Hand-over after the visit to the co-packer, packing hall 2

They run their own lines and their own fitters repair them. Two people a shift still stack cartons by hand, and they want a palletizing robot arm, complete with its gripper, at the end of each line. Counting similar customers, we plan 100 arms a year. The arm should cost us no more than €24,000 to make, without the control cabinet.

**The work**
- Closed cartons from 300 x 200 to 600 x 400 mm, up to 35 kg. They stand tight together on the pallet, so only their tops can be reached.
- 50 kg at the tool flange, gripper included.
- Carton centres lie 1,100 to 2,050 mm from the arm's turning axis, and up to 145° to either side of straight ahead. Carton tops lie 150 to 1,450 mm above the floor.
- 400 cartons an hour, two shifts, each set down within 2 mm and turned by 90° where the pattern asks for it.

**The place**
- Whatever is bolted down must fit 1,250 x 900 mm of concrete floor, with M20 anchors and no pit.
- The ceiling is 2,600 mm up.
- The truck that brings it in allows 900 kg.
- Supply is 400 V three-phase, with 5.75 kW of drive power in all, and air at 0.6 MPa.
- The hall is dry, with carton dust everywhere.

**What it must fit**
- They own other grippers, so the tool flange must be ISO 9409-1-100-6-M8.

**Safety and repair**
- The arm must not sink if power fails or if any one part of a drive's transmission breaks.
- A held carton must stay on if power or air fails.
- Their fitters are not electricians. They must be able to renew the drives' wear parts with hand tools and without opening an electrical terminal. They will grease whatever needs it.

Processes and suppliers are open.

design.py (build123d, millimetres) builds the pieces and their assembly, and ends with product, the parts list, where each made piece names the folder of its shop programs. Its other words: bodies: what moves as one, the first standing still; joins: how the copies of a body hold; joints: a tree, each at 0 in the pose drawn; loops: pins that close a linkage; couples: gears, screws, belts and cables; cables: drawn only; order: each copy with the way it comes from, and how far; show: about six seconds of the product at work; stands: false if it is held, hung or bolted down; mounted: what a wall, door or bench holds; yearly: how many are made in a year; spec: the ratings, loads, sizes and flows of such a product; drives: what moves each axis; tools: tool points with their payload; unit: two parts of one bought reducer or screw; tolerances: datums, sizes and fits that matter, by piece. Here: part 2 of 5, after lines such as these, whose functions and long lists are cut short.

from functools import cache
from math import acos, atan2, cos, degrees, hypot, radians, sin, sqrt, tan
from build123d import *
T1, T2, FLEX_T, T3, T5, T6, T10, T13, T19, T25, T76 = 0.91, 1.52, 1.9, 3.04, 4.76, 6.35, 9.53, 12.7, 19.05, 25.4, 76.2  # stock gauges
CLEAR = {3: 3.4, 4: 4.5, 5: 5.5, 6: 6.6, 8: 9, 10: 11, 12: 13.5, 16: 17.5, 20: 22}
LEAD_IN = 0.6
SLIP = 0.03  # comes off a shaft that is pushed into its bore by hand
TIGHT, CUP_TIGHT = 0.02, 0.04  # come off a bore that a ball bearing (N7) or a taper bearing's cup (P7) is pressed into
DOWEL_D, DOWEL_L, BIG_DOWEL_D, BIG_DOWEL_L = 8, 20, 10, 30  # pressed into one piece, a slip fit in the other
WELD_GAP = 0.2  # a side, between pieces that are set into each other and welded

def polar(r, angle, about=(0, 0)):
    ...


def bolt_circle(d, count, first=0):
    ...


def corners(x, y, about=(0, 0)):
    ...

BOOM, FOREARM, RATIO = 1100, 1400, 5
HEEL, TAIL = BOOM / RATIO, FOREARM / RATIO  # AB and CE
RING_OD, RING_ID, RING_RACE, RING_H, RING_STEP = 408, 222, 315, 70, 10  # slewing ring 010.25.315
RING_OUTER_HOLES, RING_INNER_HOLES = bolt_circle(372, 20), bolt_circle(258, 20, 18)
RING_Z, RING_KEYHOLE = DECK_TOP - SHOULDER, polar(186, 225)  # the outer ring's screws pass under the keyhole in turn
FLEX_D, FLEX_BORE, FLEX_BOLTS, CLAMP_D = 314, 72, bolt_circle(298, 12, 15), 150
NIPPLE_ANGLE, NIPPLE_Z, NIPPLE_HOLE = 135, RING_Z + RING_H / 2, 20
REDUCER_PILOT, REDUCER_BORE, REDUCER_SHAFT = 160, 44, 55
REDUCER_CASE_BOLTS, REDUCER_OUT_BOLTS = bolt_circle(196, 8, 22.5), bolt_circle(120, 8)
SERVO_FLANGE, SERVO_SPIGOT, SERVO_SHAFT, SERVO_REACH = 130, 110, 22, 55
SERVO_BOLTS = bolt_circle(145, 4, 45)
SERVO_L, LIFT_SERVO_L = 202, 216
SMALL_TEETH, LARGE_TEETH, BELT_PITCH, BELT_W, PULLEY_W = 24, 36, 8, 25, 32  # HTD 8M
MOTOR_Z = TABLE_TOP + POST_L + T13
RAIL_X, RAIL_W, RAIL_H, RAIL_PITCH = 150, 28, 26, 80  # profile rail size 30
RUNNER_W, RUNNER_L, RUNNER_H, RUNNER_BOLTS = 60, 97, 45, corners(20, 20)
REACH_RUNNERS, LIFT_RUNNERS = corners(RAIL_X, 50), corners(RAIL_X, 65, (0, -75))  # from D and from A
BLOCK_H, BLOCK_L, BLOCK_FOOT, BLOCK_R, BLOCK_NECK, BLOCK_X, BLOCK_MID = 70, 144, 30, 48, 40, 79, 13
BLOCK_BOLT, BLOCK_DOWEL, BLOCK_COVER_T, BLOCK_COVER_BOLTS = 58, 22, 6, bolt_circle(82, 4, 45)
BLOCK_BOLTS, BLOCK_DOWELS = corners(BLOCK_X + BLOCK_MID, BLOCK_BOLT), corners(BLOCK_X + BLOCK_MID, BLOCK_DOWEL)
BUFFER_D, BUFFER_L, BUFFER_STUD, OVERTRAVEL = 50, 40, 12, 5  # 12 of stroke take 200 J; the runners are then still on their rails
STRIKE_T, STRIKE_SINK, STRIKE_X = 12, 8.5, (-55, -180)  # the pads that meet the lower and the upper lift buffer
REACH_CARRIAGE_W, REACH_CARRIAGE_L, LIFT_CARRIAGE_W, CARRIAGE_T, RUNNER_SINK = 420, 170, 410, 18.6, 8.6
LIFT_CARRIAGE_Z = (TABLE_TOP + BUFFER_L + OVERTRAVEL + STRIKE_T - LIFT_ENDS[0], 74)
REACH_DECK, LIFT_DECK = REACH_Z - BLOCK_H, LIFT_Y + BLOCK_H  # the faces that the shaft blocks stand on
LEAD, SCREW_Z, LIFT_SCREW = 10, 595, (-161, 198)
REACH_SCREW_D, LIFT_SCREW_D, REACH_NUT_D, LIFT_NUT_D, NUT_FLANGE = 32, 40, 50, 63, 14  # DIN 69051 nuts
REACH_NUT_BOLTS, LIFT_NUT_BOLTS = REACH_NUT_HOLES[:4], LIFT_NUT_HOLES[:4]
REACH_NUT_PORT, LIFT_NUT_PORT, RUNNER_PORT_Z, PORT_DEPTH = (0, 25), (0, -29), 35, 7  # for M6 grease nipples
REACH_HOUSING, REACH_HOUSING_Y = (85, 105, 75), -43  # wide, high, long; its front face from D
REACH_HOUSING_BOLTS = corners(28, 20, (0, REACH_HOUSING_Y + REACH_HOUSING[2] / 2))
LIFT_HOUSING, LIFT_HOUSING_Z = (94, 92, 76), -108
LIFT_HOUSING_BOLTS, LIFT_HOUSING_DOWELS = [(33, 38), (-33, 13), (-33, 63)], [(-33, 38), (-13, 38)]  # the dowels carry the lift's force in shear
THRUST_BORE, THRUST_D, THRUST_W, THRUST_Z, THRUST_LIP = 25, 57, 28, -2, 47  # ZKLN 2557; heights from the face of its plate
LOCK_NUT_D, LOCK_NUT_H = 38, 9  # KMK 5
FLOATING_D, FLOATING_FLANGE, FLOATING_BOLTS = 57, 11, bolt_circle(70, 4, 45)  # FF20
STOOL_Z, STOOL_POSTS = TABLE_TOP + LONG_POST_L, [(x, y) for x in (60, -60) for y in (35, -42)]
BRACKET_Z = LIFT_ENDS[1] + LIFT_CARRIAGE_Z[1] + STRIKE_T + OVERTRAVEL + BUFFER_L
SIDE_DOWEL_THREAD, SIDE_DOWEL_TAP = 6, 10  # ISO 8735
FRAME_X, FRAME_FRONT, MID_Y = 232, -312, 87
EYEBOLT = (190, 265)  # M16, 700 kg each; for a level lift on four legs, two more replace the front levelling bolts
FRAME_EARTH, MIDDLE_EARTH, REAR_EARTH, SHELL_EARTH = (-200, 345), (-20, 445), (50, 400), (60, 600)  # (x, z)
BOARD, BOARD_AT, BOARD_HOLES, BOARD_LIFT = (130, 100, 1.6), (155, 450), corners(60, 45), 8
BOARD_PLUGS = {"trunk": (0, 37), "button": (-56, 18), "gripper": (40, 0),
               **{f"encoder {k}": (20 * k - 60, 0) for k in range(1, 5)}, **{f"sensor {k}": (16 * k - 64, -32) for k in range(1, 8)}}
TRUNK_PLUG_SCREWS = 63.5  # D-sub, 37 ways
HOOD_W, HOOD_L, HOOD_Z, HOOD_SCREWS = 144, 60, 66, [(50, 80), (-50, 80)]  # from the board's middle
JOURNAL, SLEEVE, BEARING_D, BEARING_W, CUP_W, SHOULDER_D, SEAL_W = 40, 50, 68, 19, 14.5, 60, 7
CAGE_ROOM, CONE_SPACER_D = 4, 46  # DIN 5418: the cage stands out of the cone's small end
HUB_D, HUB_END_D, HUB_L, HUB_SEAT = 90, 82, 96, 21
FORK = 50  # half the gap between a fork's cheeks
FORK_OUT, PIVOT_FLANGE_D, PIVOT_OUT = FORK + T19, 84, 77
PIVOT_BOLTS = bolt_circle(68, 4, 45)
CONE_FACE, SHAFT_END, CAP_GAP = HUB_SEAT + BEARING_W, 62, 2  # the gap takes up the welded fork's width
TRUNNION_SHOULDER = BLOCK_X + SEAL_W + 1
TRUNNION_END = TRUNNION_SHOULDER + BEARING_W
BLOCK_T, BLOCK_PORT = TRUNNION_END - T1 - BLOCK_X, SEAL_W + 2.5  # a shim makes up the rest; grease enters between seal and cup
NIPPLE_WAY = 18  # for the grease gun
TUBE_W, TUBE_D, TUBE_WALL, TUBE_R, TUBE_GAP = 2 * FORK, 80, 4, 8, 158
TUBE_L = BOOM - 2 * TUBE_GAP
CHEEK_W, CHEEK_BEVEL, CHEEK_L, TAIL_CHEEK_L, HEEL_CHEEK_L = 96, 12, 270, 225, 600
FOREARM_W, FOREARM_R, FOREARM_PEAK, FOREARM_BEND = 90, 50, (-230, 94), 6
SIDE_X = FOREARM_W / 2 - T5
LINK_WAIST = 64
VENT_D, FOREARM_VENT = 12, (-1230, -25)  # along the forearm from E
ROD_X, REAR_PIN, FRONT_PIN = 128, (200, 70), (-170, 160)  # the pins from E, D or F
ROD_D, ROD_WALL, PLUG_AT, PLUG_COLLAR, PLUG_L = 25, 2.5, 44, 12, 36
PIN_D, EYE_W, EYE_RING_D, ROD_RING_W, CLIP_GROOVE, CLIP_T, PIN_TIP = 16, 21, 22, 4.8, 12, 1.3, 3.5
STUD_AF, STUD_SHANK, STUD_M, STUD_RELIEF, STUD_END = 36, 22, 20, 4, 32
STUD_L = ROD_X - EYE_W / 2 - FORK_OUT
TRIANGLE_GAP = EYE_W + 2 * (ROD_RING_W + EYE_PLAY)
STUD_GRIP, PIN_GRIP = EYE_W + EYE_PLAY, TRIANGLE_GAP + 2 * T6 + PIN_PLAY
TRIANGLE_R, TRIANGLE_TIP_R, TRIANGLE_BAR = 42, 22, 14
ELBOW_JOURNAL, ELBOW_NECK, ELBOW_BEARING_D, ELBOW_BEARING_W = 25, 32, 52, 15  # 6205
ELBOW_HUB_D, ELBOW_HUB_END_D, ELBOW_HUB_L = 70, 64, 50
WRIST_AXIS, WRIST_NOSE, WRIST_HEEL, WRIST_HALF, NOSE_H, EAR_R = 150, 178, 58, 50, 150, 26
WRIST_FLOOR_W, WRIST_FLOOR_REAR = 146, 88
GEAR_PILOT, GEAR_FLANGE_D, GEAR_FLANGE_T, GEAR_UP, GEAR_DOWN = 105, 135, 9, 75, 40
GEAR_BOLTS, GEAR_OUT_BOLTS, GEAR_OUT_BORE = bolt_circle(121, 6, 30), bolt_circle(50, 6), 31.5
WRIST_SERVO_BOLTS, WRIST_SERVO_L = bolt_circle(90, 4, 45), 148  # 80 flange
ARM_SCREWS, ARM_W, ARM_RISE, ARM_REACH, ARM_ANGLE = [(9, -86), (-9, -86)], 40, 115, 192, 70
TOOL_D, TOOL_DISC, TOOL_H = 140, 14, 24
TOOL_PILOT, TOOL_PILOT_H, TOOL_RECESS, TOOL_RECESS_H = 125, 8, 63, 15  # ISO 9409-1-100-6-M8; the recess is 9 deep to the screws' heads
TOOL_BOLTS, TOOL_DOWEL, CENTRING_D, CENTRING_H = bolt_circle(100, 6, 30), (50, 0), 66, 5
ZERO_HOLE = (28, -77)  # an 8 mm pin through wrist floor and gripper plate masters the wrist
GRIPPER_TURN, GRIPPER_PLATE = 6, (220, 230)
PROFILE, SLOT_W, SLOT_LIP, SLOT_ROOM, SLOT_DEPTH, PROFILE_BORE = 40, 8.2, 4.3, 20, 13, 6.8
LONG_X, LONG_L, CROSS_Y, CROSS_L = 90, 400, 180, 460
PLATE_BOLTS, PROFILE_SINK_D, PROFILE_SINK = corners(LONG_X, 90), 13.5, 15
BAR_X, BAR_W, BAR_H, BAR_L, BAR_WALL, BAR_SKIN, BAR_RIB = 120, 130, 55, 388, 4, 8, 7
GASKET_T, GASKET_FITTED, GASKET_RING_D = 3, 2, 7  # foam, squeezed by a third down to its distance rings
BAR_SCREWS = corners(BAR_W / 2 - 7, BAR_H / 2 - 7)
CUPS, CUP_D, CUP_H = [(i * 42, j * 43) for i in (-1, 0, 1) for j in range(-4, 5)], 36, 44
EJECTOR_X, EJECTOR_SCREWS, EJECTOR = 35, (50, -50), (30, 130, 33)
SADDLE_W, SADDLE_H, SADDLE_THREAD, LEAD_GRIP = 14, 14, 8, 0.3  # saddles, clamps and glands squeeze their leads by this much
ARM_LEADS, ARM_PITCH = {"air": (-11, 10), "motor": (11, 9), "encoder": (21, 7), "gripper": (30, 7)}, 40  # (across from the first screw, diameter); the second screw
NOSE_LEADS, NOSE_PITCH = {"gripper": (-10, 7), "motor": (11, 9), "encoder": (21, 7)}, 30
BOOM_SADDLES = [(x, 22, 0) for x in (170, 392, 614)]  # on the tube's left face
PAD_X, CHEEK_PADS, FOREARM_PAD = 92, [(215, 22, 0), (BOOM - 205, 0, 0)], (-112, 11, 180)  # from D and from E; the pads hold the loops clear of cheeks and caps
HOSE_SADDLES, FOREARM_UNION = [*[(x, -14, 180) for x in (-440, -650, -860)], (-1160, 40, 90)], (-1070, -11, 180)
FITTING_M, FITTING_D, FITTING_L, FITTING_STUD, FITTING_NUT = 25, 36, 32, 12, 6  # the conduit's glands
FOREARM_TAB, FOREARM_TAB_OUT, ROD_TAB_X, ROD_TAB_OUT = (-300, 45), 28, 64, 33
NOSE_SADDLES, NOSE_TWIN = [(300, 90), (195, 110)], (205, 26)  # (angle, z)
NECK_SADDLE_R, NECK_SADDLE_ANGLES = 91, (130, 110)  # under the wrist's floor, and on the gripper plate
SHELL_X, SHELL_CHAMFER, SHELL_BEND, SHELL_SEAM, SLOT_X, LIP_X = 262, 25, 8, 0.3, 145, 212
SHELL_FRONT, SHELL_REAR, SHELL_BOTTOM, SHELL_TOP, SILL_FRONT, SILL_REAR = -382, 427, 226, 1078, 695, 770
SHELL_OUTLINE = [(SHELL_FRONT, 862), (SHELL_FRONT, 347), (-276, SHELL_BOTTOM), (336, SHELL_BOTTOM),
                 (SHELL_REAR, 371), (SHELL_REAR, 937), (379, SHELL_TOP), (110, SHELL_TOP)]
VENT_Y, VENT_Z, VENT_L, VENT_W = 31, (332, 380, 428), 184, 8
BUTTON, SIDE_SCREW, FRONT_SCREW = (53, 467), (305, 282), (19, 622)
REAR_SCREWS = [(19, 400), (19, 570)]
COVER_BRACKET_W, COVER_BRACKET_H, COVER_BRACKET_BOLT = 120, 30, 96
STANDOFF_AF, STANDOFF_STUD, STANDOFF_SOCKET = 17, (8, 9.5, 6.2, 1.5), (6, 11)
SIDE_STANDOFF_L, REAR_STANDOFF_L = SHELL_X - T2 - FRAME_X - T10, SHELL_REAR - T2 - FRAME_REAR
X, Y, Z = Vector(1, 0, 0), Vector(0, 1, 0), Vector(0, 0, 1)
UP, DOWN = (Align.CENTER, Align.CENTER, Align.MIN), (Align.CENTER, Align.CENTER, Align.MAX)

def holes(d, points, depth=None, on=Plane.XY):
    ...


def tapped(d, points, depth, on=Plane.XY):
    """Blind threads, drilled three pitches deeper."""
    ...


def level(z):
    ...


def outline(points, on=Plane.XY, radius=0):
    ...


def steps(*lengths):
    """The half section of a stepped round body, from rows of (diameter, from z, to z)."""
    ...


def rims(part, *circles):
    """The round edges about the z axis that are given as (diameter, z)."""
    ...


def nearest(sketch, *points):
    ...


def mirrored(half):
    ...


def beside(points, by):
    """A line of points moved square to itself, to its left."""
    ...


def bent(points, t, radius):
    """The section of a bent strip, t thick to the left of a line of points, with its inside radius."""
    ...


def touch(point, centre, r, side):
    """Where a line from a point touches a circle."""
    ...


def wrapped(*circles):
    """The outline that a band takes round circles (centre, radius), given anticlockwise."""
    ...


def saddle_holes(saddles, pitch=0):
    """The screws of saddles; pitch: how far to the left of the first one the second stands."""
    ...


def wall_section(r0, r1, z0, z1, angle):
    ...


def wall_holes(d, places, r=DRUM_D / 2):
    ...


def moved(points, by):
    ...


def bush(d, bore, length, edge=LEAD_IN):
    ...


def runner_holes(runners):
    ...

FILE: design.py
def make_rod_lug():
    heel, knee, tip = (REACH_CARRIAGE_L / 2 - 8, -BLOCK_H), (42, -45), TRIANGLE_TIP_R - 1  # its toe lies under the block cover's screws
    with BuildPart() as part:
        with BuildSketch() as sketch:
            Polygon((-30, -BLOCK_H), heel, touch(heel, REAR_PIN, tip, 1), touch(knee, REAR_PIN, tip, -1), knee, (-30, -50))
            fillet(nearest(sketch, knee), 30)
            with Locations(REAR_PIN):
                Circle(tip)
        extrude(amount=T19)
        holes(STUD_SHANK, [REAR_PIN])
    return part.part


def make_lift_carriage():
    x, (low, high), gap, housing = LIFT_CARRIAGE_W / 2, LIFT_CARRIAGE_Z, FORK_OUT + 5, (LIFT_SCREW[0], LIFT_HOUSING_Z)
    arch = [(-25, low), (-25, -125), (95, -125), (95, low)]  # over the waist's sensor and the lift sensors' leads
    with BuildPart() as part:
        extrude(outline([(-x, low), *arch, (x, low), (x, high), (gap, high), (gap, 10), (-gap, 10), (-gap, high), (-x, high)], radius=5), CARRIAGE_T)
        holes(CLEAR[8], runner_holes(LIFT_RUNNERS))
        holes(14, runner_holes(LIFT_RUNNERS), RUNNER_SINK, level(CARRIAGE_T))  # the heads are sunk, clear of the rod end and the stool
        holes(CLEAR[10], moved(LIFT_HOUSING_BOLTS, housing))
        holes(BIG_DOWEL_D + SLIP, moved(LIFT_HOUSING_DOWELS, housing))
        holes(12, BLOCK_BOLTS)
        holes(DOWEL_D - TIGHT, BLOCK_DOWELS)
        for at, edge in zip(STRIKE_X, LIFT_CARRIAGE_Z):
            tapped(8, [(0, 0)], 15, Plane((at, edge, CARRIAGE_T / 2), z_dir=Y * edge))
    return part.part


def make_strike_pad():
    with BuildPart() as part:
        add(bush(BUFFER_D, CLEAR[8], STRIKE_T))
        holes(14, [(0, 0)], STRIKE_SINK, level(STRIKE_T))
    return part.part


def make_reach_nut_housing():
    w, h, length = REACH_HOUSING
    top = REACH_DECK - CARRIAGE_T - SCREW_Z
    with BuildPart() as part:
        with Locations((0, top - h / 2)):
            Box(w, h, length, align=UP)
        holes(REACH_NUT_D, [(0, 0)])
        chamfer(rims(part, (REACH_NUT_D, length)), LEAD_IN)
        tapped(8, REACH_NUT_BOLTS, 18, level(length))
        tapped(10, moved(REACH_HOUSING_BOLTS, (0, -REACH_HOUSING_Y)), 19, Plane.XZ.offset(-top))
    return part.part


def make_lift_nut_housing():
    w, d, h = LIFT_HOUSING
    rear = LIFT_DECK - LIFT_SCREW[1]
    with BuildPart() as part:
        with Locations((0, rear - d / 2)):
            Box(w, d, h, align=UP)
        holes(LIFT_NUT_D, [(0, 0)])
        chamfer(rims(part, (LIFT_NUT_D, h)), LEAD_IN)
        tapped(8, LIFT_NUT_BOLTS, 18, level(h))
        tapped(10, LIFT_HOUSING_BOLTS, 14, Plane.XZ.offset(-rear))
        holes(BIG_DOWEL_D - TIGHT, LIFT_HOUSING_DOWELS, 17, Plane.XZ.offset(-rear))
    return part.part


def make_shaft_block():
    """Bored right through, so that the cone is pressed on by its own ring, from outside."""
    x, shoulder, seat = BLOCK_L / 2, BLOCK_FOOT - BLOCK_H, BEARING_D - CUP_TIGHT
    foot = Plane((0, -BLOCK_H, -BLOCK_MID), X, -Y)
    with BuildPart() as part:
        with BuildSketch() as sketch:
            Polygon(*mirrored([(x, -BLOCK_H), (x, shoulder), (BLOCK_NECK, shoulder), (BLOCK_NECK, 0)]))
            Circle(BLOCK_R)
            fillet(nearest(sketch, *mirrored([(BLOCK_NECK, shoulder), (BLOCK_NECK, shoulder + 14)])), 8.5)
        extrude(amount=-BLOCK_T)
        holes(seat, [(0, 0)])
        chamfer(rims(part, (seat, 0), (seat, -BLOCK_T)), LEAD_IN)
        holes(CLEAR[12], mirrored([(BLOCK_BOLT, 0)]), on=foot)
        holes(DOWEL_D + SLIP, mirrored([(BLOCK_DOWEL, 0)]), 15, foot)
        tapped(5, BLOCK_COVER_BOLTS, 13, Plane.YX.offset(BLOCK_T))
        holes(6, [(0, 0)], BLOCK_R, Plane((0, BLOCK_R, -BLOCK_PORT), z_dir=Y))  # for the grease nipple
    return part.part


def make_block_shim():
    """Picked from a graded set until the pivot has 0.03 of preload."""
    with BuildPart() as part:
        Cylinder(BLOCK_R, T1, align=DOWN)
        holes(BEARING_D + 0.5, [(0, 0)])
        holes(CLEAR[5], BLOCK_COVER_BOLTS)
    return part.part


def make_block_cover():
    """Pushes the cup in as far as the shim allows."""
    with BuildPart() as part:
        Cylinder(BLOCK_R, BLOCK_COVER_T, align=UP)
        Cylinder(SHOULDER_D / 2, CAGE_ROOM, align=UP, mode=Mode.SUBTRACT)  # clear of the cone and its cage
        chamfer(rims(part, (2 * BLOCK_R, BLOCK_COVER_T)), LEAD_IN)
        with Locations(level(BLOCK_COVER_T)), Locations(*BLOCK_COVER_BOLTS):
            CounterSinkHole(CLEAR[5] / 2, 5.6, BLOCK_COVER_T, 90)
    return part.part


# ================================================================ main pivots; z = 0 is the middle of the arm
def make_hub():
    end, seat = HUB_L / 2, BEARING_D - CUP_TIGHT
    with BuildPart() as part:
        revolve(steps((HUB_END_D, -end, end), (HUB_D, -SIDE_X, SIDE_X)))
        revolve(steps((SHOULDER_D, -end, end), (seat, HUB_SEAT, end), (seat, -HUB_SEAT, -end)), mode=Mode.SUBTRACT)
        chamfer(rims(part, *[(d, z) for d in (seat, HUB_END_D) for z in (end, -end)]), LEAD_IN)
        holes(6, [(0, 0)], HUB_D / 2, Plane.YZ.offset(HUB_D / 2))  # grease enters between the bearings and lifts the seals' lips
    return part.part


def pivot_shaft(*outboard):
    """Its flange is screwed to one cheek; outboard: what it carries beyond the flange."""
    journal, sleeve = JOURNAL - 0.01, SLEEVE - SLIP
    with BuildPart() as part:
        revolve(steps((journal, -CONE_FACE, SHAFT_END), (sleeve, -FORK_OUT, -CONE_FACE), (PIVOT_FLANGE_D, -PIVOT_OUT, -FORK_OUT), *outboard))
        chamfer(rims(part, (journal, SHAFT_END), (sleeve, -CONE_FACE), (PIVOT_FLANGE_D, -PIVOT_OUT), *[(d, z) for d, z, _ in outboard]), LEAD_IN)
        tapped(12, [(0, 0)], 28, level(SHAFT_END))
        with Locations(Plane.YX.offset(PIVOT_OUT)), Locations(*PIVOT_BOLTS):
            CounterSinkHole(CLEAR[6] / 2, 6.72, PIVOT_OUT - FORK_OUT, 90)
    return part.part


def trunnion(side):
    """The seal's land and the bearing's seat, 40 n5."""
    rows = (SLEEVE - SLIP, PIVOT_OUT, TRUNNION_SHOULDER), (JOURNAL + 0.025, TRUNNION_SHOULDER, TRUNNION_END)
    return [(d, *sorted((side * z0, side * z1))) for d, z0, z1 in rows]


def make_pivot_shaft():
    return pivot_shaft()


def make_trunnion_shaft():
    return pivot_shaft(*trunnion(-1))


def make_elbow_shaft():
    shoulder, end = ROD_X - ELBOW_HUB_L / 2, ROD_X + ELBOW_HUB_L / 2 - 0.5
    with BuildPart() as part:
        add(pivot_shaft((ELBOW_NECK, -shoulder, -PIVOT_OUT), (ELBOW_JOURNAL - 0.01, -end, -shoulder)))
        tapped(10, [(0, 0)], 22, level(-end))
    return part.part


def pivot_cap(*outboard):
    """Its sleeve floats in the other cheek, and one screw clamps it, both cones and their spacer against the shaft's shoulder."""
    sleeve = SLEEVE - SLIP
    with BuildPart() as part:
        revolve(steps((sleeve, CONE_FACE, PIVOT_OUT), (PIVOT_FLANGE_D, FORK_OUT + CAP_GAP, PIVOT_OUT), *outboard))
        revolve(steps((JOURNAL + TIGHT, CONE_FACE, SHAFT_END + 2), (CLEAR[12], CONE_FACE, TRUNNION_END)), mode=Mode.SUBTRACT)
        chamfer(rims(part, (sleeve, CONE_FACE), (JOURNAL + TIGHT, CONE_FACE), (PIVOT_FLANGE_D, PIVOT_OUT), *[(d, z) for d, _, z in outboard]), LEAD_IN)
    return part.part


def make_pivot_cap():
    return pivot_cap()


def make_trunnion_cap():
    with BuildPart() as part:
        add(pivot_cap(*trunnion(1)))
        holes(20, [(0, 0)], 14, level(TRUNNION_END))
    return part.part


def make_cone_spacer():
    """Faced to suit its pair of bearings, it sets their preload; its collar keeps it in line until the shaft is in."""
    d, bore = CONE_SPACER_D, JOURNAL + 0.5
    with BuildPart() as part:
        revolve(steps((d, -HUB_SEAT, HUB_SEAT), (SHOULDER_D - 2, -4, 4)))
        holes(bore, [(0, 0)])
        chamfer(rims(part, (bore, HUB_SEAT), (bore, -HUB_SEAT)), LEAD_IN)
    return part.part


def make_spacer_tube():
    return bush(SLEEVE - 2, JOURNAL + 0.5, 2 * CONE_FACE)


# ================================================================ booms, link and forearm; x runs along each link
def make_boom_tube():
    with BuildPart() as part:
        with BuildSketch(Plane.YZ):
            RectangleRounded(TUBE_D, TUBE_W, TUBE_R)
            RectangleRounded(TUBE_D - 2 * TUBE_WALL, TUBE_W - 2 * TUBE_WALL, TUBE_R - TUBE_WALL, mode=Mode.SUBTRACT)
        extrude(amount=TUBE_L)
        holes(4, saddle_holes(BOOM_SADDLES, -ARM_PITCH), TUBE_WALL + 1, level(-FORK))
    return part.part


def make_boom_end():
    with BuildPart() as part:
        with BuildSketch():
            RectangleRounded(TUBE_D - TUBE_WALL, TUBE_W - TUBE_WALL, TUBE_R - TUBE_WALL / 2)
        extrude(amount=T3)
        holes(VENT_D, [(0, 0)])  # vent and drain
    return part.part


def cheek(length, pivots):
    with BuildPart() as part:
        with BuildSketch():
            Rectangle(length, CHEEK_W, align=(Align.MIN, Align.CENTER))
            Circle(CHEEK_W / 2)
        extrude(amount=T19)
        chamfer(part.edges().group_by(Axis.X)[-1].sort_by(Axis.Z)[-1], CHEEK_BEVEL)
        holes(SLEEVE, pivots)
        holes(6, [p for at in pivots for p in moved(PIVOT_BOLTS, at)])
    return part.part


def make_cheek():
    return cheek(CHEEK_L, [(0, 0)])


def make_tail_cheek():
    return cheek(TAIL_CHEEK_L, [(0, 0)])


def make_heel_cheek():
    return cheek(HEEL_CHEEK_L, [(0, 0), (HEEL, 0)])


def make_link_side():
    with BuildPart() as part:
        with BuildSketch() as sketch:
            Rectangle(TAIL, LINK_WAIST, align=(Align.MIN, Align.CENTER))
            with Locations((0, 0), (TAIL, 0)):
                Circle(FOREARM_R - 2)
            fillet(nearest(sketch, *corners(TAIL / 2 - 36, LINK_WAIST / 2, (TAIL / 2, 0))), 40)
        extrude(amount=T5)
        holes(HUB_END_D + 2 * WELD_GAP, [(0, 0), (TAIL, 0)])
    return part.part


FOREARM_PIVOTS = [(-FOREARM, 0), (0, 0), (TAIL, 0)]
FOREARM_BACK = [touch(FOREARM_PEAK, FOREARM_PIVOTS[2], FOREARM_R, -1), FOREARM_PEAK, touch(FOREARM_PEAK, FOREARM_PIVOTS[0], FOREARM_R, 1)]


def forearm_side():
    with BuildPart() as part:
        with BuildSketch() as sketch:
            Polygon((-FOREARM, -FOREARM_R), (TAIL, -FOREARM_R), *FOREARM_BACK)
            fillet(nearest(sketch, FOREARM_PEAK), FOREARM_BEND + T5)
            with Locations(*FOREARM_PIVOTS[::2]):
                Circle(FOREARM_R)
        extrude(amount=T5)
        holes(HUB_END_D + 2 * WELD_GAP, FOREARM_PIVOTS)
    return part.part


def make_forearm_side():
    with BuildPart() as part:
        add(forearm_side())
        holes(VENT_D, [FOREARM_VENT])
    return part.part


def make_left_forearm_side():
    with BuildPart() as part:
        add(forearm_side())
        holes(4, saddle_holes([*HOSE_SADDLES, FOREARM_UNION]))
    return part.part


def saddle_pad(height):
    with BuildPart() as part:
        with Locations((0, ARM_PITCH / 2 - 6)):
            Box(SADDLE_W + 1, ARM_PITCH + 25, height, align=DOWN)
        tapped(4, saddle_holes([(0, 0, 0)], ARM_PITCH), SADDLE_THREAD)
    return part.part


def make_cheek_pad():
    return saddle_pad(PAD_X - FORK_OUT)


def make_forearm_pad():
    return saddle_pad(PAD_X - FOREARM_W / 2)


def make_forearm_tab():
    """Holds the gland at the conduit's lower end."""
    r = FITTING_D / 2 + 2
    with BuildPart() as part:
        with BuildSketch():
            Rectangle(2 * r, FOREARM_TAB_OUT, align=(Align.CENTER, Align.MAX))
            Circle(r)
        extrude(amount=-T5)
        holes(FITTING_M + 0.5, [(0, 0)])
    return part.part


FOREARM_SLOPE = (Vector(FOREARM_BACK[2]) - Vector(FOREARM_PEAK)).normalized()
TAIL_NORMAL = Z.cross(Vector(FOREARM_BACK[0]) - Vector(FOREARM_PEAK)).normalized()
ELBOW_PORT = Plane(TAIL_NORMAL * TAIL_NORMAL.dot(Vector(FOREARM_PEAK)), z_dir=TAIL_NORMAL)  # over the elbow's grease nipple


def make_forearm_top():
    with BuildPart() as part:
        extrude(bent(FOREARM_BACK, T5, FOREARM_BEND), SIDE_X, both=True)
        holes(NIPPLE_WAY, [(0, 0)], 2 * T5, ELBOW_PORT)
    return part.part


def make_forearm_bottom():
    with BuildPart() as part:
        with Locations((-FOREARM, 0)):
            Box(FOREARM + TAIL, 2 * SIDE_X, T5, align=(Align.MIN, Align.CENTER, Align.MIN))
    return part.part


# ================================================================ levelling linkage
def make_triangle_plate():
    with BuildPart() as part:
        extrude(wrapped(((0, 0), TRIANGLE_R), (REAR_PIN, TRIANGLE_TIP_R), (FRONT_PIN, TRIANGLE_TIP_R)), T6)
        with BuildSketch() as window:
            Polygon(*beside([FRONT_PIN, (0, 0), REAR_PIN, FRONT_PIN, (0, 0), REAR_PIN], TRIANGLE_BAR)[1:4])
            Circle(TRIANGLE_R + 4, mode=Mode.SUBTRACT)
            fillet(window.vertices(), 6)
        extrude(amount=T6, mode=Mode.SUBTRACT)
        holes(ELBOW_HUB_END_D + 2 * WELD_GAP, [(0, 0)])
        holes(EYE_RING_D, [REAR_PIN, FRONT_PIN])
    return part.part


def make_triangle_hub():
    end, seat, inner = ELBOW_HUB_L / 2, ELBOW_BEARING_D - TIGHT, ELBOW_HUB_L / 2 - ELBOW_BEARING_W
    with BuildPart() as part:
        revolve(steps((ELBOW_HUB_END_D, -end, end), (ELBOW_HUB_D, -TRIANGLE_GAP / 2, TRIANGLE_GAP / 2)))
        revolve(steps((46, -end, end), (seat, inner, end), (seat, -inner, -end)), mode=Mode.SUBTRACT)
        chamfer(rims(part, *[(d, z) for d in (seat, ELBOW_HUB_END_D) for z in (end, -end)]), LEAD_IN)
    return part.part


def make_bearing_spacer():
    return bush(ELBOW_NECK, ELBOW_JOURNAL + 0.5, ELBOW_HUB_L - 2 * ELBOW_BEARING_W)


def make_end_washer():
    return bush(ELBOW_NECK + 1, CLEAR[10], 5)


def rod(centres):
    with BuildPart() as part:
        with BuildSketch(Plane.YZ.offset(PLUG_AT + PLUG_COLLAR)):
            Circle(ROD_D / 2)
            Circle(ROD_D / 2 - ROD_WALL, mode=Mode.SUBTRACT)
        extrude(amount=centres - 2 * (PLUG_AT + PLUG_COLLAR))
    return part.part


def make_rear_rod():
    return rod(BOOM)


def make_front_rod():
    return rod(FOREARM)


def make_rod_tab():
    """Holds the gland at the conduit's upper end, so that the leads pass outside the rod's eye."""
    with BuildPart() as part:
        with BuildSketch():
            Rectangle(ROD_D - 3, ROD_TAB_OUT, align=(Align.CENTER, Align.MAX))
            Circle(FITTING_D / 2 + 0.5)
        extrude(amount=-T5)
        holes(ROD_D + 2 * WELD_GAP, [(0, -ROD_TAB_OUT)])
        holes(FITTING_M + 0.5, [(0, 0)])
    return part.part


def make_rod_plug():
    spigot = ROD_D - 2 * ROD_WALL - 0.3
    with BuildPart() as part:
        revolve(steps((ROD_D, 0, PLUG_COLLAR), (spigot, PLUG_COLLAR, PLUG_L)))
        chamfer(rims(part, (ROD_D, 0), (spigot, PLUG_L)), LEAD_IN)
        holes(PIN_D, [(0, 0)])
    return part.part


def clipped_end(grip):
    """A pin's shank from z = 0, with the groove for a DIN 6799 clip."""
    groove = grip + CLIP_T + 0.05
    return (PIN_D - SLIP, 0, grip), (CLIP_GROOVE, grip, groove), (PIN_D - SLIP, groove, grip + PIN_TIP)


def make_rod_pin():
    with BuildPart() as part:
        revolve(steps((26, -4, 0), *clipped_end(PIN_GRIP)))
        chamfer(rims(part, (26, -4), (PIN_D - SLIP, PIN_GRIP + PIN_TIP)), LEAD_IN)
    return part.part


def make_rod_ring():
    """Pressed into a triangle plate, flush outside; it bears the pin and keeps the eye in the middle."""
    return bush(EYE_RING_D + 0.04, PIN_D, T6 + ROD_RING_W, 0.3)


def make_rod_stud():
    """Its plain shank takes the bending in a reamed hole, 140 MPa at most; the thread lies behind the plate, whose seat is left bare."""
    root, shank = -STUD_L, STUD_SHANK - SLIP
    relief, tip = root - T19 + STUD_RELIEF, root - STUD_END
    with BuildPart() as part:
        with BuildSketch():
            RegularPolygon(STUD_AF / 2, 6, major_radius=False)
        extrude(amount=root)
        revolve(steps(*clipped_end(STUD_GRIP)))
        revolve(steps((shank, relief, root), (STUD_M - 3.6, relief - STUD_RELIEF, relief), (STUD_M, tip, relief - STUD_RELIEF)))
        chamfer(rims(part, (PIN_D - SLIP, STUD_GRIP + PIN_TIP)), LEAD_IN)
        chamfer(rims(part, (STUD_M, tip)), 1.7)
    return part.part


# ================================================================ wrist
def make_wrist_side():
    knee, brow = (-45, WRIST_HALF), (-WRIST_NOSE, NOSE_H - WRIST_HALF + 10)
    with BuildPart() as part:
        with BuildSketch() as sketch:
            Polygon((-WRIST_NOSE, -WRIST_HALF), (WRIST_HEEL, -WRIST_HALF), (WRIST_HEEL, WRIST_HALF), knee,
                    touch(knee, FRONT_PIN, EAR_R, 1), touch(brow, FRONT_PIN, EAR_R, -1), brow)
            fillet(nearest(sketch, (WRIST_HEEL, -WRIST_HALF), (WRIST_HEEL, WRIST_HALF), knee), 15)
            with Locations(FRONT_PIN):
                Circle(EAR_R)
        extrude(amount=T19)
        holes(SLEEVE, [(0, 0)])
        holes(6, PIVOT_BOLTS)
        holes(STUD_SHANK, [FRONT_PIN])
    return part.part


def make_wrist_floor():
    x, nose = WRIST_FLOOR_W / 2, WRIST_AXIS - WRIST_NOSE
    with BuildPart() as part:
        with BuildSketch() as sketch:
            Polygon((-x, nose), (x, nose), (x, WRIST_FLOOR_REAR), (-x, WRIST_FLOOR_REAR))
            fillet(nearest(sketch, (x, WRIST_FLOOR_REAR), (-x, WRIST_FLOOR_REAR)), 4)
            with Locations((0, nose)):
                Circle(x)
        extrude(amount=T19)
        holes(GEAR_PILOT, [(0, 0)])
        chamfer(rims(part, (GEAR_PILOT, 0)), LEAD_IN)
        tapped(6, GEAR_BOLTS, 13)
        tapped(5, ARM_SCREWS, 13)
        tapped(4, [polar(NECK_SADDLE_R, NECK_SADDLE_ANGLES[0])], SADDLE_THREAD)
        holes(DOWEL_D + SLIP, [ZERO_HOLE])
    return part.part


def make_wrist_nose():
    with BuildPart() as part:
        revolve(wall_section(FORK_OUT - T6, FORK_OUT, 0, NOSE_H, 180), revolution_arc=180)
        wall_holes(4, [*NOSE_SADDLES, *moved(NOSE_SADDLES, (0, NOSE_PITCH)), NOSE_TWIN], FORK_OUT)
    return part.part


ARM_ROOT = -WRIST_FLOOR_W / 2 + WRIST_AXIS - WRIST_NOSE - 10
ARM_KNEE = ARM_ROOT - ARM_RISE / tan(radians(ARM_ANGLE))
UNION_Y = -ARM_REACH + 1


def make_hose_arm():
    line = [(ARM_SCREWS[0][1] + 10, 0), (ARM_ROOT, 0), (ARM_KNEE, ARM_RISE), (-ARM_REACH - 15, ARM_RISE)]
    with BuildPart() as part:
        extrude(Plane.YZ * bent(line, T5, 9), ARM_W / 2, both=True)
        holes(CLEAR[5], ARM_SCREWS)
        holes(20, [(0, UNION_Y)])
    return part.part

def make_tool_flange():
    spigot, pilot = GEAR_OUT_BORE - SLIP, TOOL_PILOT - SLIP
    with BuildPart() as part:
        revolve(steps((pilot, 0, TOOL_PILOT_H), (TOOL_D, TOOL_PILOT_H, TOOL_DISC), (76, TOOL_DISC, TOOL_H), (spigot, TOOL_H, TOOL_H + 5)))
        Cylinder(TOOL_RECESS / 2, TOOL_RECESS_H, align=UP, mode=Mode.SUBTRACT)
        chamfer(rims(part, (pilot, 0), (TOOL_RECESS, 0), (spigot, TOOL_H + 5)), LEAD_IN)
        chamfer(rims(part, (TOOL_D, TOOL_DISC)), 3)
        holes(CLEAR[6], GEAR_OUT_BOLTS)
        holes(8, TOOL_BOLTS)
        holes(DOWEL_D + 0.01, [TOOL_DOWEL])  # H7; each gripper brings its own dowel
    return part.part


def make_centring_ring():
    """Pressed into the gripper plate, it enters the tool flange's recess."""
    tight, slip = CENTRING_D + 0.06, TOOL_RECESS - SLIP
    with BuildPart() as part:
        revolve(steps((tight, -T13, -1), (slip, -1, CENTRING_H)))
        holes(TOOL_RECESS - 12, [(0, 0)])
        chamfer(rims(part, (tight, -T13), (slip, CENTRING_H)), LEAD_IN)
    return part.part


# ================================================================ gripper; profiles run along z
def make_gripper_plate():
    with BuildPart() as part:
        with BuildSketch():
            RectangleRounded(*GRIPPER_PLATE, 10)
        extrude(amount=T13)
        holes(CENTRING_D, [(0, 0)])
        chamfer(rims(part, (CENTRING_D, T13)), LEAD_IN)
        holes(CLEAR[8], TOOL_BOLTS + PLATE_BOLTS)
        holes(DOWEL_D - TIGHT, [TOOL_DOWEL])
        holes(DOWEL_D + SLIP, [ZERO_HOLE])
        holes(4, [polar(NECK_SADDLE_R, NECK_SADDLE_ANGLES[1])])
    return part.part


def t_slot(face):
    """Slot 8, from right to left, in a face at that height."""
    lip = face - SLOT_LIP
    return mirrored([(SLOT_W / 2, face), (SLOT_W / 2, lip), (SLOT_ROOM / 2, lip), (SLOT_ROOM / 2, lip - 2.7), (4, face - SLOT_DEPTH)])


PROFILE_SIDE = [(PROFILE / 2 - 1.5, PROFILE / 2), *t_slot(PROFILE / 2), (1.5 - PROFILE / 2, PROFILE / 2)]
PROFILE_OUTLINE = [polar(hypot(x, y), degrees(atan2(y, x)) + a) for a in (0, 90, 180, 270) for x, y in PROFILE_SIDE]
PROFILE_CORE = bolt_circle(PROFILE_BORE, 16)
BAR_OUTLINE = [(-BAR_W / 2 + 2, -BAR_H / 2), (BAR_W / 2 - 2, -BAR_H / 2), (BAR_W / 2, 2 - BAR_H / 2), (BAR_W / 2, BAR_H / 2 - 2), (BAR_W / 2 - 2, BAR_H / 2),
               *t_slot(BAR_H / 2), (2 - BAR_W / 2, BAR_H / 2), (-BAR_W / 2, BAR_H / 2 - 2), (-BAR_W / 2, 2 - BAR_H / 2)]
ROOM_X, ROOM_Y = BAR_W / 2 - BAR_WALL, BAR_H / 2 - BAR_SKIN
ROOM_SIDE = [(ROOM_X - 12, -ROOM_Y), (ROOM_X - 12, 3 - ROOM_Y), (ROOM_X - 7, 8 - ROOM_Y), (ROOM_X, 8 - ROOM_Y), (ROOM_X, ROOM_Y - BAR_RIB - 1)]
BAR_ROOM = mirrored([*ROOM_SIDE, (ROOM_X - 7, ROOM_Y - BAR_RIB - 1), (ROOM_X - 8, ROOM_Y - BAR_RIB), (EJECTOR_X - 7, ROOM_Y - BAR_RIB), (EJECTOR_X - 10, ROOM_Y),
                     (14, ROOM_Y), (14, ROOM_Y - 1), (7, ROOM_Y - 9)])  # the ribs keep the screws out of the vacuum


def slot_profile(length, screw_at):
    with BuildPart() as part:
        with BuildSketch():
            Polygon(*PROFILE_OUTLINE)
            Polygon(*PROFILE_CORE, mode=Mode.SUBTRACT)
        extrude(amount=length / 2, both=True)
        holes(CLEAR[8], [(0, screw_at), (0, -screw_at)], on=Plane.XZ)
        holes(PROFILE_SINK_D, [(0, screw_at), (0, -screw_at)], PROFILE_SINK, Plane.XZ.offset(-PROFILE / 2))  # the heads bear on the core
    return part.part


def make_long_profile():
    return slot_profile(LONG_L, CROSS_Y)


def make_cross_profile():
    return slot_profile(CROSS_L, BAR_X)


def make_vacuum_bar():
    top, bottom = Plane.XZ.offset(-BAR_H / 2), Plane.XZ.offset(BAR_H / 2)
    with BuildPart() as part:
        with BuildSketch():
            Polygon(*BAR_OUTLINE)
            Polygon(*BAR_ROOM, mode=Mode.SUBTRACT)
        extrude(amount=BAR_L / 2, both=True)
        holes(8, CUPS, BAR_SKIN + 1, bottom)
        holes(12, [(EJECTOR_X, 0)], BAR_SKIN + BAR_RIB + 1, top)
        tapped(5, [(EJECTOR_X, z) for z in EJECTOR_SCREWS], 9, top)
        for side in (1, -1):
            tapped(5, BAR_SCREWS, 14, level(side * BAR_L / 2))
    return part.part


def make_bar_cap():
    with BuildPart() as part:
        with BuildSketch():
            RectangleRounded(BAR_W, BAR_H, 3)
        extrude(amount=T5)
        holes(CLEAR[5], BAR_SCREWS)
    return part.part


def make_bar_gasket():
    with BuildPart() as part:
        with BuildSketch():
            RectangleRounded(BAR_W, BAR_H, 3)
            RectangleRounded(2 * ROOM_X - 8, 18, 3, mode=Mode.SUBTRACT)
        extrude(amount=GASKET_T)
        holes(GASKET_RING_D + 0.2, BAR_SCREWS)
    return part.part


# ================================================================ housing; a shell is drawn in (y, z, x)
SHELL_SETBACK = (SHELL_BEND + T2) * tan(radians(22.5))


def shell_flange(k):
    """The chamfer and the return along edge k of the outline, mitred to their neighbours."""
    before, a, b, after = (Vector(SHELL_OUTLINE[(k + i) % len(SHELL_OUTLINE)]) for i in (-1, 0, 1, 2))
    way, length = (b - a).normalized(), (b - a).length
    out, knee, r = way.cross(Z), SHELL_X - SHELL_CHAMFER, SHELL_BEND + T2
    slant, run = (Z + out).normalized(), SHELL_CHAMFER * sqrt(2) - SHELL_SETBACK
    mitres = [tan(radians(way.get_angle(v)) / 2) for v in (a - before, after - b)]
    root, toe, wall = ((inset * mitres[0] + gap, length - inset * mitres[1] - gap)
                       for inset, gap in ((SHELL_CHAMFER + SHELL_SETBACK, 1), (r - SHELL_BEND * cos(radians(45)), SHELL_SEAM), (T2, SHELL_SEAM)))
    front_sill, rear_sill = a.Y - SILL_FRONT, SILL_REAR - a.Y
    rim = {0: [(wall[1], SHELL_SEAM), (front_sill, SHELL_SEAM), (front_sill, SLOT_X), (wall[0], SLOT_X)],
           4: [(wall[1], SLOT_X), (rear_sill, SLOT_X), (rear_sill, SHELL_SEAM), (wall[0], SHELL_SEAM)]}
    depth = {1: SHELL_SEAM, 2: LIP_X, 3: SHELL_SEAM}.get(k, SLOT_X)
    high = knee - SHELL_SETBACK
    with BuildPart() as part:
        for inset, z, start, (s0, s1) in ((SHELL_CHAMFER + SHELL_SETBACK, SHELL_X - r, Z, root), (r, high, slant, toe)):
            centre = a - out * inset + Z * z
            strip = outline([(s0, SHELL_BEND), (s1, SHELL_BEND), (s1, r), (s0, r)], Plane(centre, way, way.cross(start)))
            revolve(strip, Axis(centre, way), 45)
        bevel = Plane(a - out * SHELL_CHAMFER + Z * SHELL_X, way, way.cross(out - Z))
        extrude(outline([(root[0], SHELL_SETBACK), (root[1], SHELL_SETBACK), (toe[1], run), (toe[0], run)], bevel), T2, dir=-slant)
        edge = rim.get(k, [(wall[1], depth), (wall[0], depth)])
        extrude(outline([(toe[0], high), (toe[1], high), (wall[1], high - 3), *edge, (wall[0], high - 3)], Plane(a, way, out)), T2, dir=-out)
    return part.part


@cache
def shell():
    """One half of the housing; its corner seams are welded and dressed."""
    panel = beside([SHELL_OUTLINE[-1], *SHELL_OUTLINE, SHELL_OUTLINE[0]], SHELL_CHAMFER + SHELL_SETBACK)[1:-1]
    with BuildPart() as part:
        with BuildSketch(level(SHELL_X)):
            Polygon(*panel)
            with Locations(*[(VENT_Y, z) for z in VENT_Z]):
                SlotOverall(VENT_L, VENT_W, mode=Mode.SUBTRACT)
        extrude(amount=-T2)
        add([shell_flange(k) for k in range(len(SHELL_OUTLINE))])
        holes(CLEAR[6], [SIDE_SCREW], 2 * T2, level(SHELL_X))
        holes(CLEAR[6], [FRONT_SCREW[::-1]], 2 * T2, Plane.YZ.offset(SHELL_FRONT))
        holes(CLEAR[6], [p[::-1] for p in REAR_SCREWS], 2 * T2, Plane.YZ.offset(SHELL_REAR))
        holes(6, [SHELL_EARTH[::-1]], 2 * T2, Plane.YZ.offset(SHELL_REAR))
        holes(CLEAR[16], [EYEBOLT], 2 * T2, Plane.ZX.offset(SHELL_TOP))
    return part.part


def make_right_shell():
    with BuildPart() as part:
        add(shell())
        holes(22.5, [BUTTON])
    return part.part


def make_left_shell():
    with BuildPart() as part:
        add(mirror(shell(), Plane.XY, mode=Mode.PRIVATE))
    return part.part


def make_cover_bracket():
    x, toe, front = COVER_BRACKET_W / 2, COVER_BRACKET_BOLT + 12, SHELL_FRONT + T2 + T6 - FRAME_FRONT
    with BuildPart() as part:
        extrude(bent([(toe, 0), (x, 0), (x, front), (-x, front), (-x, 0), (-toe, 0)], T6, 8), COVER_BRACKET_H / 2, both=True)
        holes(CLEAR[6], [(s * COVER_BRACKET_BOLT, 0) for s in (1, -1)], on=Plane.XZ)
        holes(6, [(s * FRONT_SCREW[0], 0) for s in (1, -1)], on=Plane.XZ)
    return part.part


def standoff(length, stud=STANDOFF_STUD, socket=STANDOFF_SOCKET):
    d, long, neck, relief = stud
    with BuildPart() as part:
        with BuildSketch():
            RegularPolygon(STANDOFF_AF / 2, 6, major_radius=False)
        extrude(amount=length)
        revolve(steps((neck, -relief, 0), (d, -long, -relief)))
        chamfer(rims(part, (d, -long)), d / 10)
        tapped(socket[0], [(0, 0)], socket[1], level(length))
    return part.part


def make_side_standoff():
    return standoff(SIDE_STANDOFF_L)


def make_rear_standoff():
    return standoff(REAR_STANDOFF_L)


def make_junction_board():
    with BuildPart() as part:
        Box(*BOARD, align=UP)
        holes(3.2, BOARD_HOLES + moved(mirrored([(TRUNK_PLUG_SCREWS / 2, 0)]), BOARD_PLUGS["trunk"]))
    return part.part


def make_board_hood():
    """Keeps grease and carton dust off the board."""
    line = [(HOOD_Z - 12, HOOD_L), (HOOD_Z, HOOD_L), (HOOD_Z, 0), (HOOD_SCREWS[0][1] + 10, 0)]
    with BuildPart() as part:
        extrude(Plane.YZ * bent(line, T2, 2), HOOD_W / 2, both=True)
        holes(CLEAR[5], HOOD_SCREWS)
    return part.part


# ================================================================ standard parts
SOCKET_HEAD = {4: (7, 3), 5: (8.5, 4), 6: (10, 5), 8: (13, 6), 10: (16, 8), 12: (18, 10), 16: (24, 14), 20: (30, 17)}


def hexagon(across, z=0):
    with BuildSketch(level(z)) as sketch:
        RegularPolygon(across / 2, 6, major_radius=False)
    return sketch.sketch


@cache
def cap_screw(d, length):
    head, key = SOCKET_HEAD[d]
    with BuildPart() as part:
        revolve(steps((d, -length, 0), (head, 0, d)))
        chamfer(rims(part, (d, -length), (head, d)), 0.5)
        extrude(hexagon(key, d), -d / 2, mode=Mode.SUBTRACT)
    return part.part


@cache
def round_screw(d, length):
    head, high, key = {3: (5.6, 2.4, 2), 4: (7.6, 2.2, 2.5), 5: (9.5, 2.75, 3), 6: (10.5, 3.3, 4)}[d]
    with BuildPart() as part:
        revolve(steps((d, -length, 0), (head, 0, high)))
        fillet(rims(part, (head, high)), min(high - 0.5, head / 2 - key * 0.6))
        extrude(hexagon(key, high), -high / 2, mode=Mode.SUBTRACT)
    return part.part


def sunk_screw(d, length):
    r = 1.12 * d
    with BuildPart() as part:
        revolve(outline([(0, 0), (r, 0), (d / 2, d / 2 - r), (d / 2, -length), (0, -length)], Plane.XZ))
        extrude(hexagon(d - 2), -2.5 * d / 6, mode=Mode.SUBTRACT)
    return part.part


def dowel(d, length):
    with BuildPart() as part:
        Cylinder(d / 2, length, align=UP)
        chamfer(rims(part, (d, 0), (d, length)), d / 10)
    return part.part


def make_side_dowel():
    """Its hole is reamed through frame side and top bracket once the lift screw runs true; it is drawn by its thread."""
    with BuildPart() as part:
        add(dowel(BIG_DOWEL_D, BIG_DOWEL_L))
        holes(SIDE_DOWEL_THREAD, [(0, 0)], SIDE_DOWEL_TAP, Plane.YX)
    return part.part


@cache
def set_screw(length):
    with BuildPart() as part:
        Cylinder(3, length, align=DOWN)
        extrude(hexagon(3), -3.5, mode=Mode.SUBTRACT)
    return part.part


@cache
def nut(d, across, high):
    with BuildPart() as part:
        extrude(hexagon(across), high)
        holes(d, [(0, 0)])
    return part.part


@cache
def ring(d, bore, width):
    with BuildPart() as part:
        Cylinder(d / 2, width, align=UP)
        holes(bore, [(0, 0)])
    return part.part


def turned(outside, inside=()):
    with BuildPart() as part:
        revolve(steps(*outside))
        if inside:
            revolve(steps(*inside), mode=Mode.SUBTRACT)
    return part.part


def grown(rows, by=0.05):
    """The room that a turning part needs in its unit."""
    return [(d + 2 * by, z0 - by, z1 + by) for d, z0, z1 in rows]


def make_levelling_bolt():
    with BuildPart() as part:
        extrude(hexagon(24), 10)
        Cylinder(8, 40, align=DOWN)
    return part.part


def make_levelling_screw():
    with BuildPart() as part:
        Cylinder(8, 140, align=DOWN)
        extrude(hexagon(8), -10, mode=Mode.SUBTRACT)
    return part.part


def make_grease_nipple():
    with BuildPart() as part:
        extrude(hexagon(11), 4)
        revolve(steps((10, -5.5, 0), (5, 4, 8), (6.5, 8, 12.5)))
    return part.part


def make_small_nipple():
    with BuildPart() as part:
        extrude(hexagon(7), 3)
        revolve(steps((6, -5.5, 0), (4.5, 3, 5.5), (6.5, 5.5, 10)))
    return part.part


def make_pin_clip():
    with BuildPart() as part:
        with BuildSketch():
            Circle(11.5)
            Circle(CLIP_GROOVE / 2, mode=Mode.SUBTRACT)
            Rectangle(12, 10.3, align=(Align.MIN, Align.CENTER), mode=Mode.SUBTRACT)
        extrude(amount=CLIP_T)
    return part.part


def make_eyebolt():
    with BuildPart() as part:
        revolve(steps((16, -27, 0), (35, 0, 10)))
        with Locations(Plane.YZ), Locations((0, 32)):
            Torus(24.5, 7)
    return part.part


def buffer(d, length):
    with BuildPart() as part:
        revolve(steps((10, -BUFFER_STUD, 0), (d, 0, length)))
        fillet(rims(part, (d, length)), 3)
    return part.part


RACE = (28.5, 32)  # the cup's inside radius at its back and at its front


def make_bearing_cup():
    with BuildPart() as part:
        revolve(outline([(RACE[0], 0), (BEARING_D / 2, 0), (BEARING_D / 2, CUP_W), (RACE[1], CUP_W)], Plane.XZ))
    return part.part


def make_bearing_cone():
    r = JOURNAL / 2
    with BuildPart() as part:
        revolve(outline([(r, 0), (RACE[0] - 0.04, 0), (RACE[1] - 0.04, CUP_W), (RACE[1] - 0.04, 16), (26, 16), (26, BEARING_W), (r, BEARING_W)], Plane.XZ))
    return part.part


def make_lip_seal():  # the lip is drawn as it lies on the shaft
    return turned([(BEARING_D, 0, SEAL_W)], [(SLEEVE, 0, SEAL_W), (SLEEVE + 5, 0, SEAL_W - 3)])


EYE_RING = [(EYE_RING_D, -EYE_W / 2, EYE_W / 2), (32, -5, 5)]


def make_rod_end():
    with BuildPart() as part:
        Cylinder(21, 15)
        with BuildSketch(Plane.YZ.offset(18)):
            Circle(PIN_D / 2)
        extrude(amount=48)
        revolve(steps(*grown(EYE_RING)), mode=Mode.SUBTRACT)
    return part.part


def make_rod_end_ring():
    return turned(EYE_RING, [(PIN_D, -EYE_W, EYE_W)])


# ================================================================ bought drive parts
def race(ball):
    with BuildSketch(Plane.XZ) as sketch, Locations((RING_RACE / 2, RING_H / 2)):
        Circle(ball / 2)
    return sketch.sketch


def make_slewing_outer_ring():
    top = RING_H - RING_STEP
    with BuildPart() as part:
        add(ring(RING_OD, RING_RACE + 1, top))
        revolve(race(25.1), mode=Mode.SUBTRACT)
        holes(CLEAR[16], RING_OUTER_HOLES)
        holes(26, RING_OUTER_HOLES, 17, level(top))
        holes(10, [(0, 0)], 8, Plane((*polar(RING_OD / 2, NIPPLE_ANGLE), RING_H / 2), z_dir=(*polar(1, NIPPLE_ANGLE), 0)))
    return part.part


def make_slewing_inner_ring():
    with BuildPart() as part:
        revolve(wall_section(RING_ID / 2, RING_RACE / 2 - 0.5, RING_STEP, RING_H, 0))
        revolve(race(25))
        holes(16, RING_INNER_HOLES, 36, level(RING_H))
    return part.part


REDUCER_CARRIER = [(150, 0, 62), (170, 30, 50)]
REDUCER_CRANK = [(REDUCER_SHAFT, 30, MOTOR_Z - SERVO_REACH + PULLEY_W - RING_Z), (72, 36, 56)]


def make_reducer_case():
    with BuildPart() as part:
        revolve(steps((190, 8, RING_H), (215, 45, RING_H), (REDUCER_PILOT - SLIP, RING_H, RING_H + 16)))
        revolve(steps(*grown(REDUCER_CARRIER + REDUCER_CRANK)), mode=Mode.SUBTRACT)
        holes(10, REDUCER_CASE_BOLTS, 20, level(RING_H))
    return part.part


def make_reducer_output():
    with BuildPart() as part:
        revolve(steps(*REDUCER_CARRIER, (FLEX_BORE - 2, -6, 0)))
        revolve(steps(*grown(REDUCER_CRANK), (REDUCER_BORE, -6, 62)), mode=Mode.SUBTRACT)
        holes(12, REDUCER_OUT_BOLTS, 24)
    return part.part


def key(width, top, z0, z1, mode=Mode.ADD):
    """A parallel key, or its way, on the +x side."""
    with Locations((top - width / 2 - 1, 0, (z0 + z1) / 2)):
        Box(width + 2, width, abs(z1 - z0), mode=mode)


SERVO_KEY, SCREW_KEY, REDUCER_KEY, BRAKE_KEY, WRIST_KEY = (6, 13.5), (6, 12.5), (10, 30.5), (5, 9.5), (6, 12)  # wide, and high from the axis


def make_reducer_input():
    top = REDUCER_CRANK[0][2]
    with BuildPart() as part:
        revolve(steps(*REDUCER_CRANK))
        key(*REDUCER_KEY, top - PULLEY_W + 2, top - 2)
        holes(REDUCER_BORE, [(0, 0)])
    return part.part


def rotor_rows(flange, shaft, reach, length):
    return [(shaft, -reach, length - 15), (flange / 2, 25, length - 90), (flange * 0.6, length - 68, length - 60), (flange * 0.35, length - 22, length - 20)]


def plugs(flange, length):
    """(out from the axis, height) of the power and the encoder plug."""
    return (flange * 0.77, length - 75), (flange * 0.77, length - 20)


def servo(flange, spigot, bolts, screw, foot, rotor, length):
    with BuildPart() as part:
        with BuildSketch():
            RectangleRounded(flange, flange, 5)
        extrude(amount=foot)
        with BuildSketch() as body:
            Rectangle(flange, flange)
            chamfer(body.vertices(), flange * 0.29)
        extrude(amount=length - 40)
        revolve(steps((spigot - SLIP, -3, 0), (flange * 0.85, length - 40, length)))
        for out, z in plugs(flange, length):
            with BuildSketch(Plane.YZ), Locations((0, z)):
                Circle(flange / 10)
            extrude(amount=out)
        revolve(steps(*grown(rotor)), mode=Mode.SUBTRACT)
        holes(CLEAR[screw], bolts, foot)
    return part.part


def servo_rotor(rows, its_key):
    with BuildPart() as part:
        revolve(steps(*rows))
        key(*its_key, rows[0][1] + 2, rows[0][1] + 27)
    return part.part


SERVO_ROTOR, LIFT_ROTOR = (rotor_rows(SERVO_FLANGE, SERVO_SHAFT, SERVO_REACH, length) for length in (SERVO_L, LIFT_SERVO_L))
WRIST_ROTOR = rotor_rows(80, 19, 35, WRIST_SERVO_L)


def make_servo():
    return servo(SERVO_FLANGE, SERVO_SPIGOT, SERVO_BOLTS, 8, 13, SERVO_ROTOR, SERVO_L)


def make_lift_servo():
    return servo(SERVO_FLANGE, SERVO_SPIGOT, SERVO_BOLTS, 8, 13, LIFT_ROTOR, LIFT_SERVO_L)


def make_wrist_servo():
    return servo(80, 70, WRIST_SERVO_BOLTS, 5, 8, WRIST_ROTOR, WRIST_SERVO_L)


def tip_r(teeth):
    return teeth * BELT_PITCH / 6.2832 - 0.69


def pulley(teeth, bore, its_key):
    r = tip_r(teeth)
    with BuildPart() as part:
        with BuildSketch():
            Circle(r)
            with PolarLocations(r - 0.9, teeth, 180 / teeth):
                Circle(2.55, mode=Mode.SUBTRACT)
        extrude(amount=PULLEY_W)
        revolve(steps((2 * r + 7, 0, 2), (2 * r + 7, PULLEY_W - 2, PULLEY_W)))
        holes(bore, [(0, 0)])
        key(its_key[0], its_key[1] + 0.1, 0, PULLEY_W, Mode.SUBTRACT)
        holes(6, [(0, PULLEY_W / 2)], r + 1 - its_key[1], Plane.YZ.offset(r + 1))
    return part.part


def belt(centres):  # its teeth are left off
    small, large = tip_r(SMALL_TEETH), tip_r(LARGE_TEETH)
    with BuildPart() as part:
        extrude(wrapped(((0, 0), large + 2.6), ((centres, 0), small + 2.6)), BELT_W / 2, both=True)
        extrude(wrapped(((0, 0), large), ((centres, 0), small)), BELT_W, both=True, mode=Mode.SUBTRACT)
    return part.part


def rail_section(play=0):
    x = RAIL_W / 2 + play
    return outline(mirrored([(x, -play), (x, 8 + play), (x - 3.5, 11.5 + play), (x - 3.5, 16 - play), (x, 19.5 - play), (x, RAIL_H + play)]), Plane.YZ)


def rail(length, screws):
    with BuildPart() as part:
        extrude(rail_section(), length / 2, both=True)
        holes(CLEAR[8], [(x, 0) for x in screws])
        holes(14, [(x, 0) for x in screws], 12, level(RAIL_H))
    return part.part


def make_runner():
    with BuildPart() as part:
        with Locations((0, 0, 6)):
            Box(70, RUNNER_W, RUNNER_H - 6, align=UP)
            Box(RUNNER_L, RUNNER_W - 2, RUNNER_H - 8, align=UP)  # the ball returns and wipers
        extrude(rail_section(0.04), RUNNER_L, both=True, mode=Mode.SUBTRACT)
        holes(8, RUNNER_BOLTS, 13, level(RUNNER_H))
        holes(6, [(0, RUNNER_PORT_Z)], PORT_DEPTH, Plane.YZ.offset(RUNNER_L / 2))
    return part.part


FLOATING_RING, THRUST_RACE, K5 = [(28, -8, 6), (38, -4.5, 2.5)], 40.5, 0.01  # k5: what a bearing's seat has over its size
LOCK_THREAD, LOCK_NECK, LOCK_RELIEF = (PULLEY_W - SERVO_REACH, THRUST_Z + 1), 22.7, 2.5  # from the pulley's shoulder to under the bearing's ring
PULLEY_KEY_L, PULLEY_KEY_AT = 25, Plane((SCREW_KEY[1] - SCREW_KEY[0], 0, PULLEY_W / 2 - SERVO_REACH), Z, X)
REACH_SCREW_L = MID_Y + T19 - FLOATING_RING[0][2] - FRAME_FRONT
LIFT_SCREW_L = BRACKET_Z + FLOATING_RING[0][1] - STOOL_Z
BRAKE_ROTOR, REACH_BRAKE_ROTOR = [(30, 3, 35), (80, 10, 18)], [(26, 2, 20), (58, 6, 11)]


def ball_screw(d, length, brake):  # its ball track is left off
    """brake: the length of the stub beyond the floating bearing."""
    end = length + 16 + brake
    with BuildPart() as part:
        revolve(steps((20, -SERVO_REACH, 0), (THRUST_BORE, PULLEY_W - SERVO_REACH, length), (d, THRUST_Z + THRUST_W, length),
                      (20 + K5, length, length + 16), (15 + TIGHT, 0, end)))
        revolve(wall_section(LOCK_NECK / 2, d / 2, LOCK_THREAD[1], LOCK_THREAD[1] + LOCK_RELIEF, 0), mode=Mode.SUBTRACT)
        chamfer(rims(part, (20, -SERVO_REACH), (THRUST_BORE, LOCK_THREAD[0])), 1)
        with BuildSketch(PULLEY_KEY_AT):
            SlotOverall(PULLEY_KEY_L, SCREW_KEY[0] - TIGHT)  # P9
        extrude(amount=SCREW_KEY[0], mode=Mode.SUBTRACT)
        key(*BRAKE_KEY, end - 17, end - 2)
    return part.part


def make_pulley_key():
    """Goes in after the lock nut, which would not pass over it."""
    with BuildPart() as part:
        with BuildSketch():
            SlotOverall(PULLEY_KEY_L, SCREW_KEY[0])
        extrude(amount=SCREW_KEY[0])
    return part.part


def ball_nut(d, body, length, flange, bolts, port):
    with BuildPart() as part:
        with BuildSketch():
            Circle(flange / 2)
            Rectangle(flange, flange * 0.77, mode=Mode.INTERSECT)
        extrude(amount=NUT_FLANGE)
        Cylinder((body - 0.1) / 2, length, align=DOWN)
        holes(d + 0.08, [(0, 0)])
        holes(CLEAR[8], bolts)
        holes(6, [port], PORT_DEPTH, level(NUT_FLANGE))
    return part.part


THRUST_RING = [(THRUST_RACE, 0, THRUST_W), (48, 5, THRUST_W - 5)]


def make_thrust_bearing():
    return turned([(THRUST_D, 0, THRUST_W)], grown(THRUST_RING))


def make_thrust_bearing_ring():
    return turned(THRUST_RING, [(THRUST_BORE, 0, THRUST_W)])


def make_lock_nut():
    """Tightened with a slotted socket before the bearing's cover goes on."""
    with BuildPart() as part:
        with BuildSketch():
            Circle(LOCK_NUT_D / 2)
            Circle(THRUST_BORE / 2, mode=Mode.SUBTRACT)
            with PolarLocations(LOCK_NUT_D / 2, 4):
                Rectangle(4, 5, mode=Mode.SUBTRACT)
        extrude(amount=LOCK_NUT_H)
    return part.part


def make_floating_support():
    with BuildPart() as part:
        with BuildSketch():
            RectangleRounded(68, 68, 10)
        extrude(amount=-FLOATING_FLANGE)
        Cylinder((FLOATING_D - SLIP) / 2, 9, align=UP)
        revolve(steps(*grown(FLOATING_RING), (42, -FLOATING_FLANGE, -7.5), (42, 5.5, 9)), mode=Mode.SUBTRACT)
        holes(CLEAR[6], FLOATING_BOLTS)
    return part.part
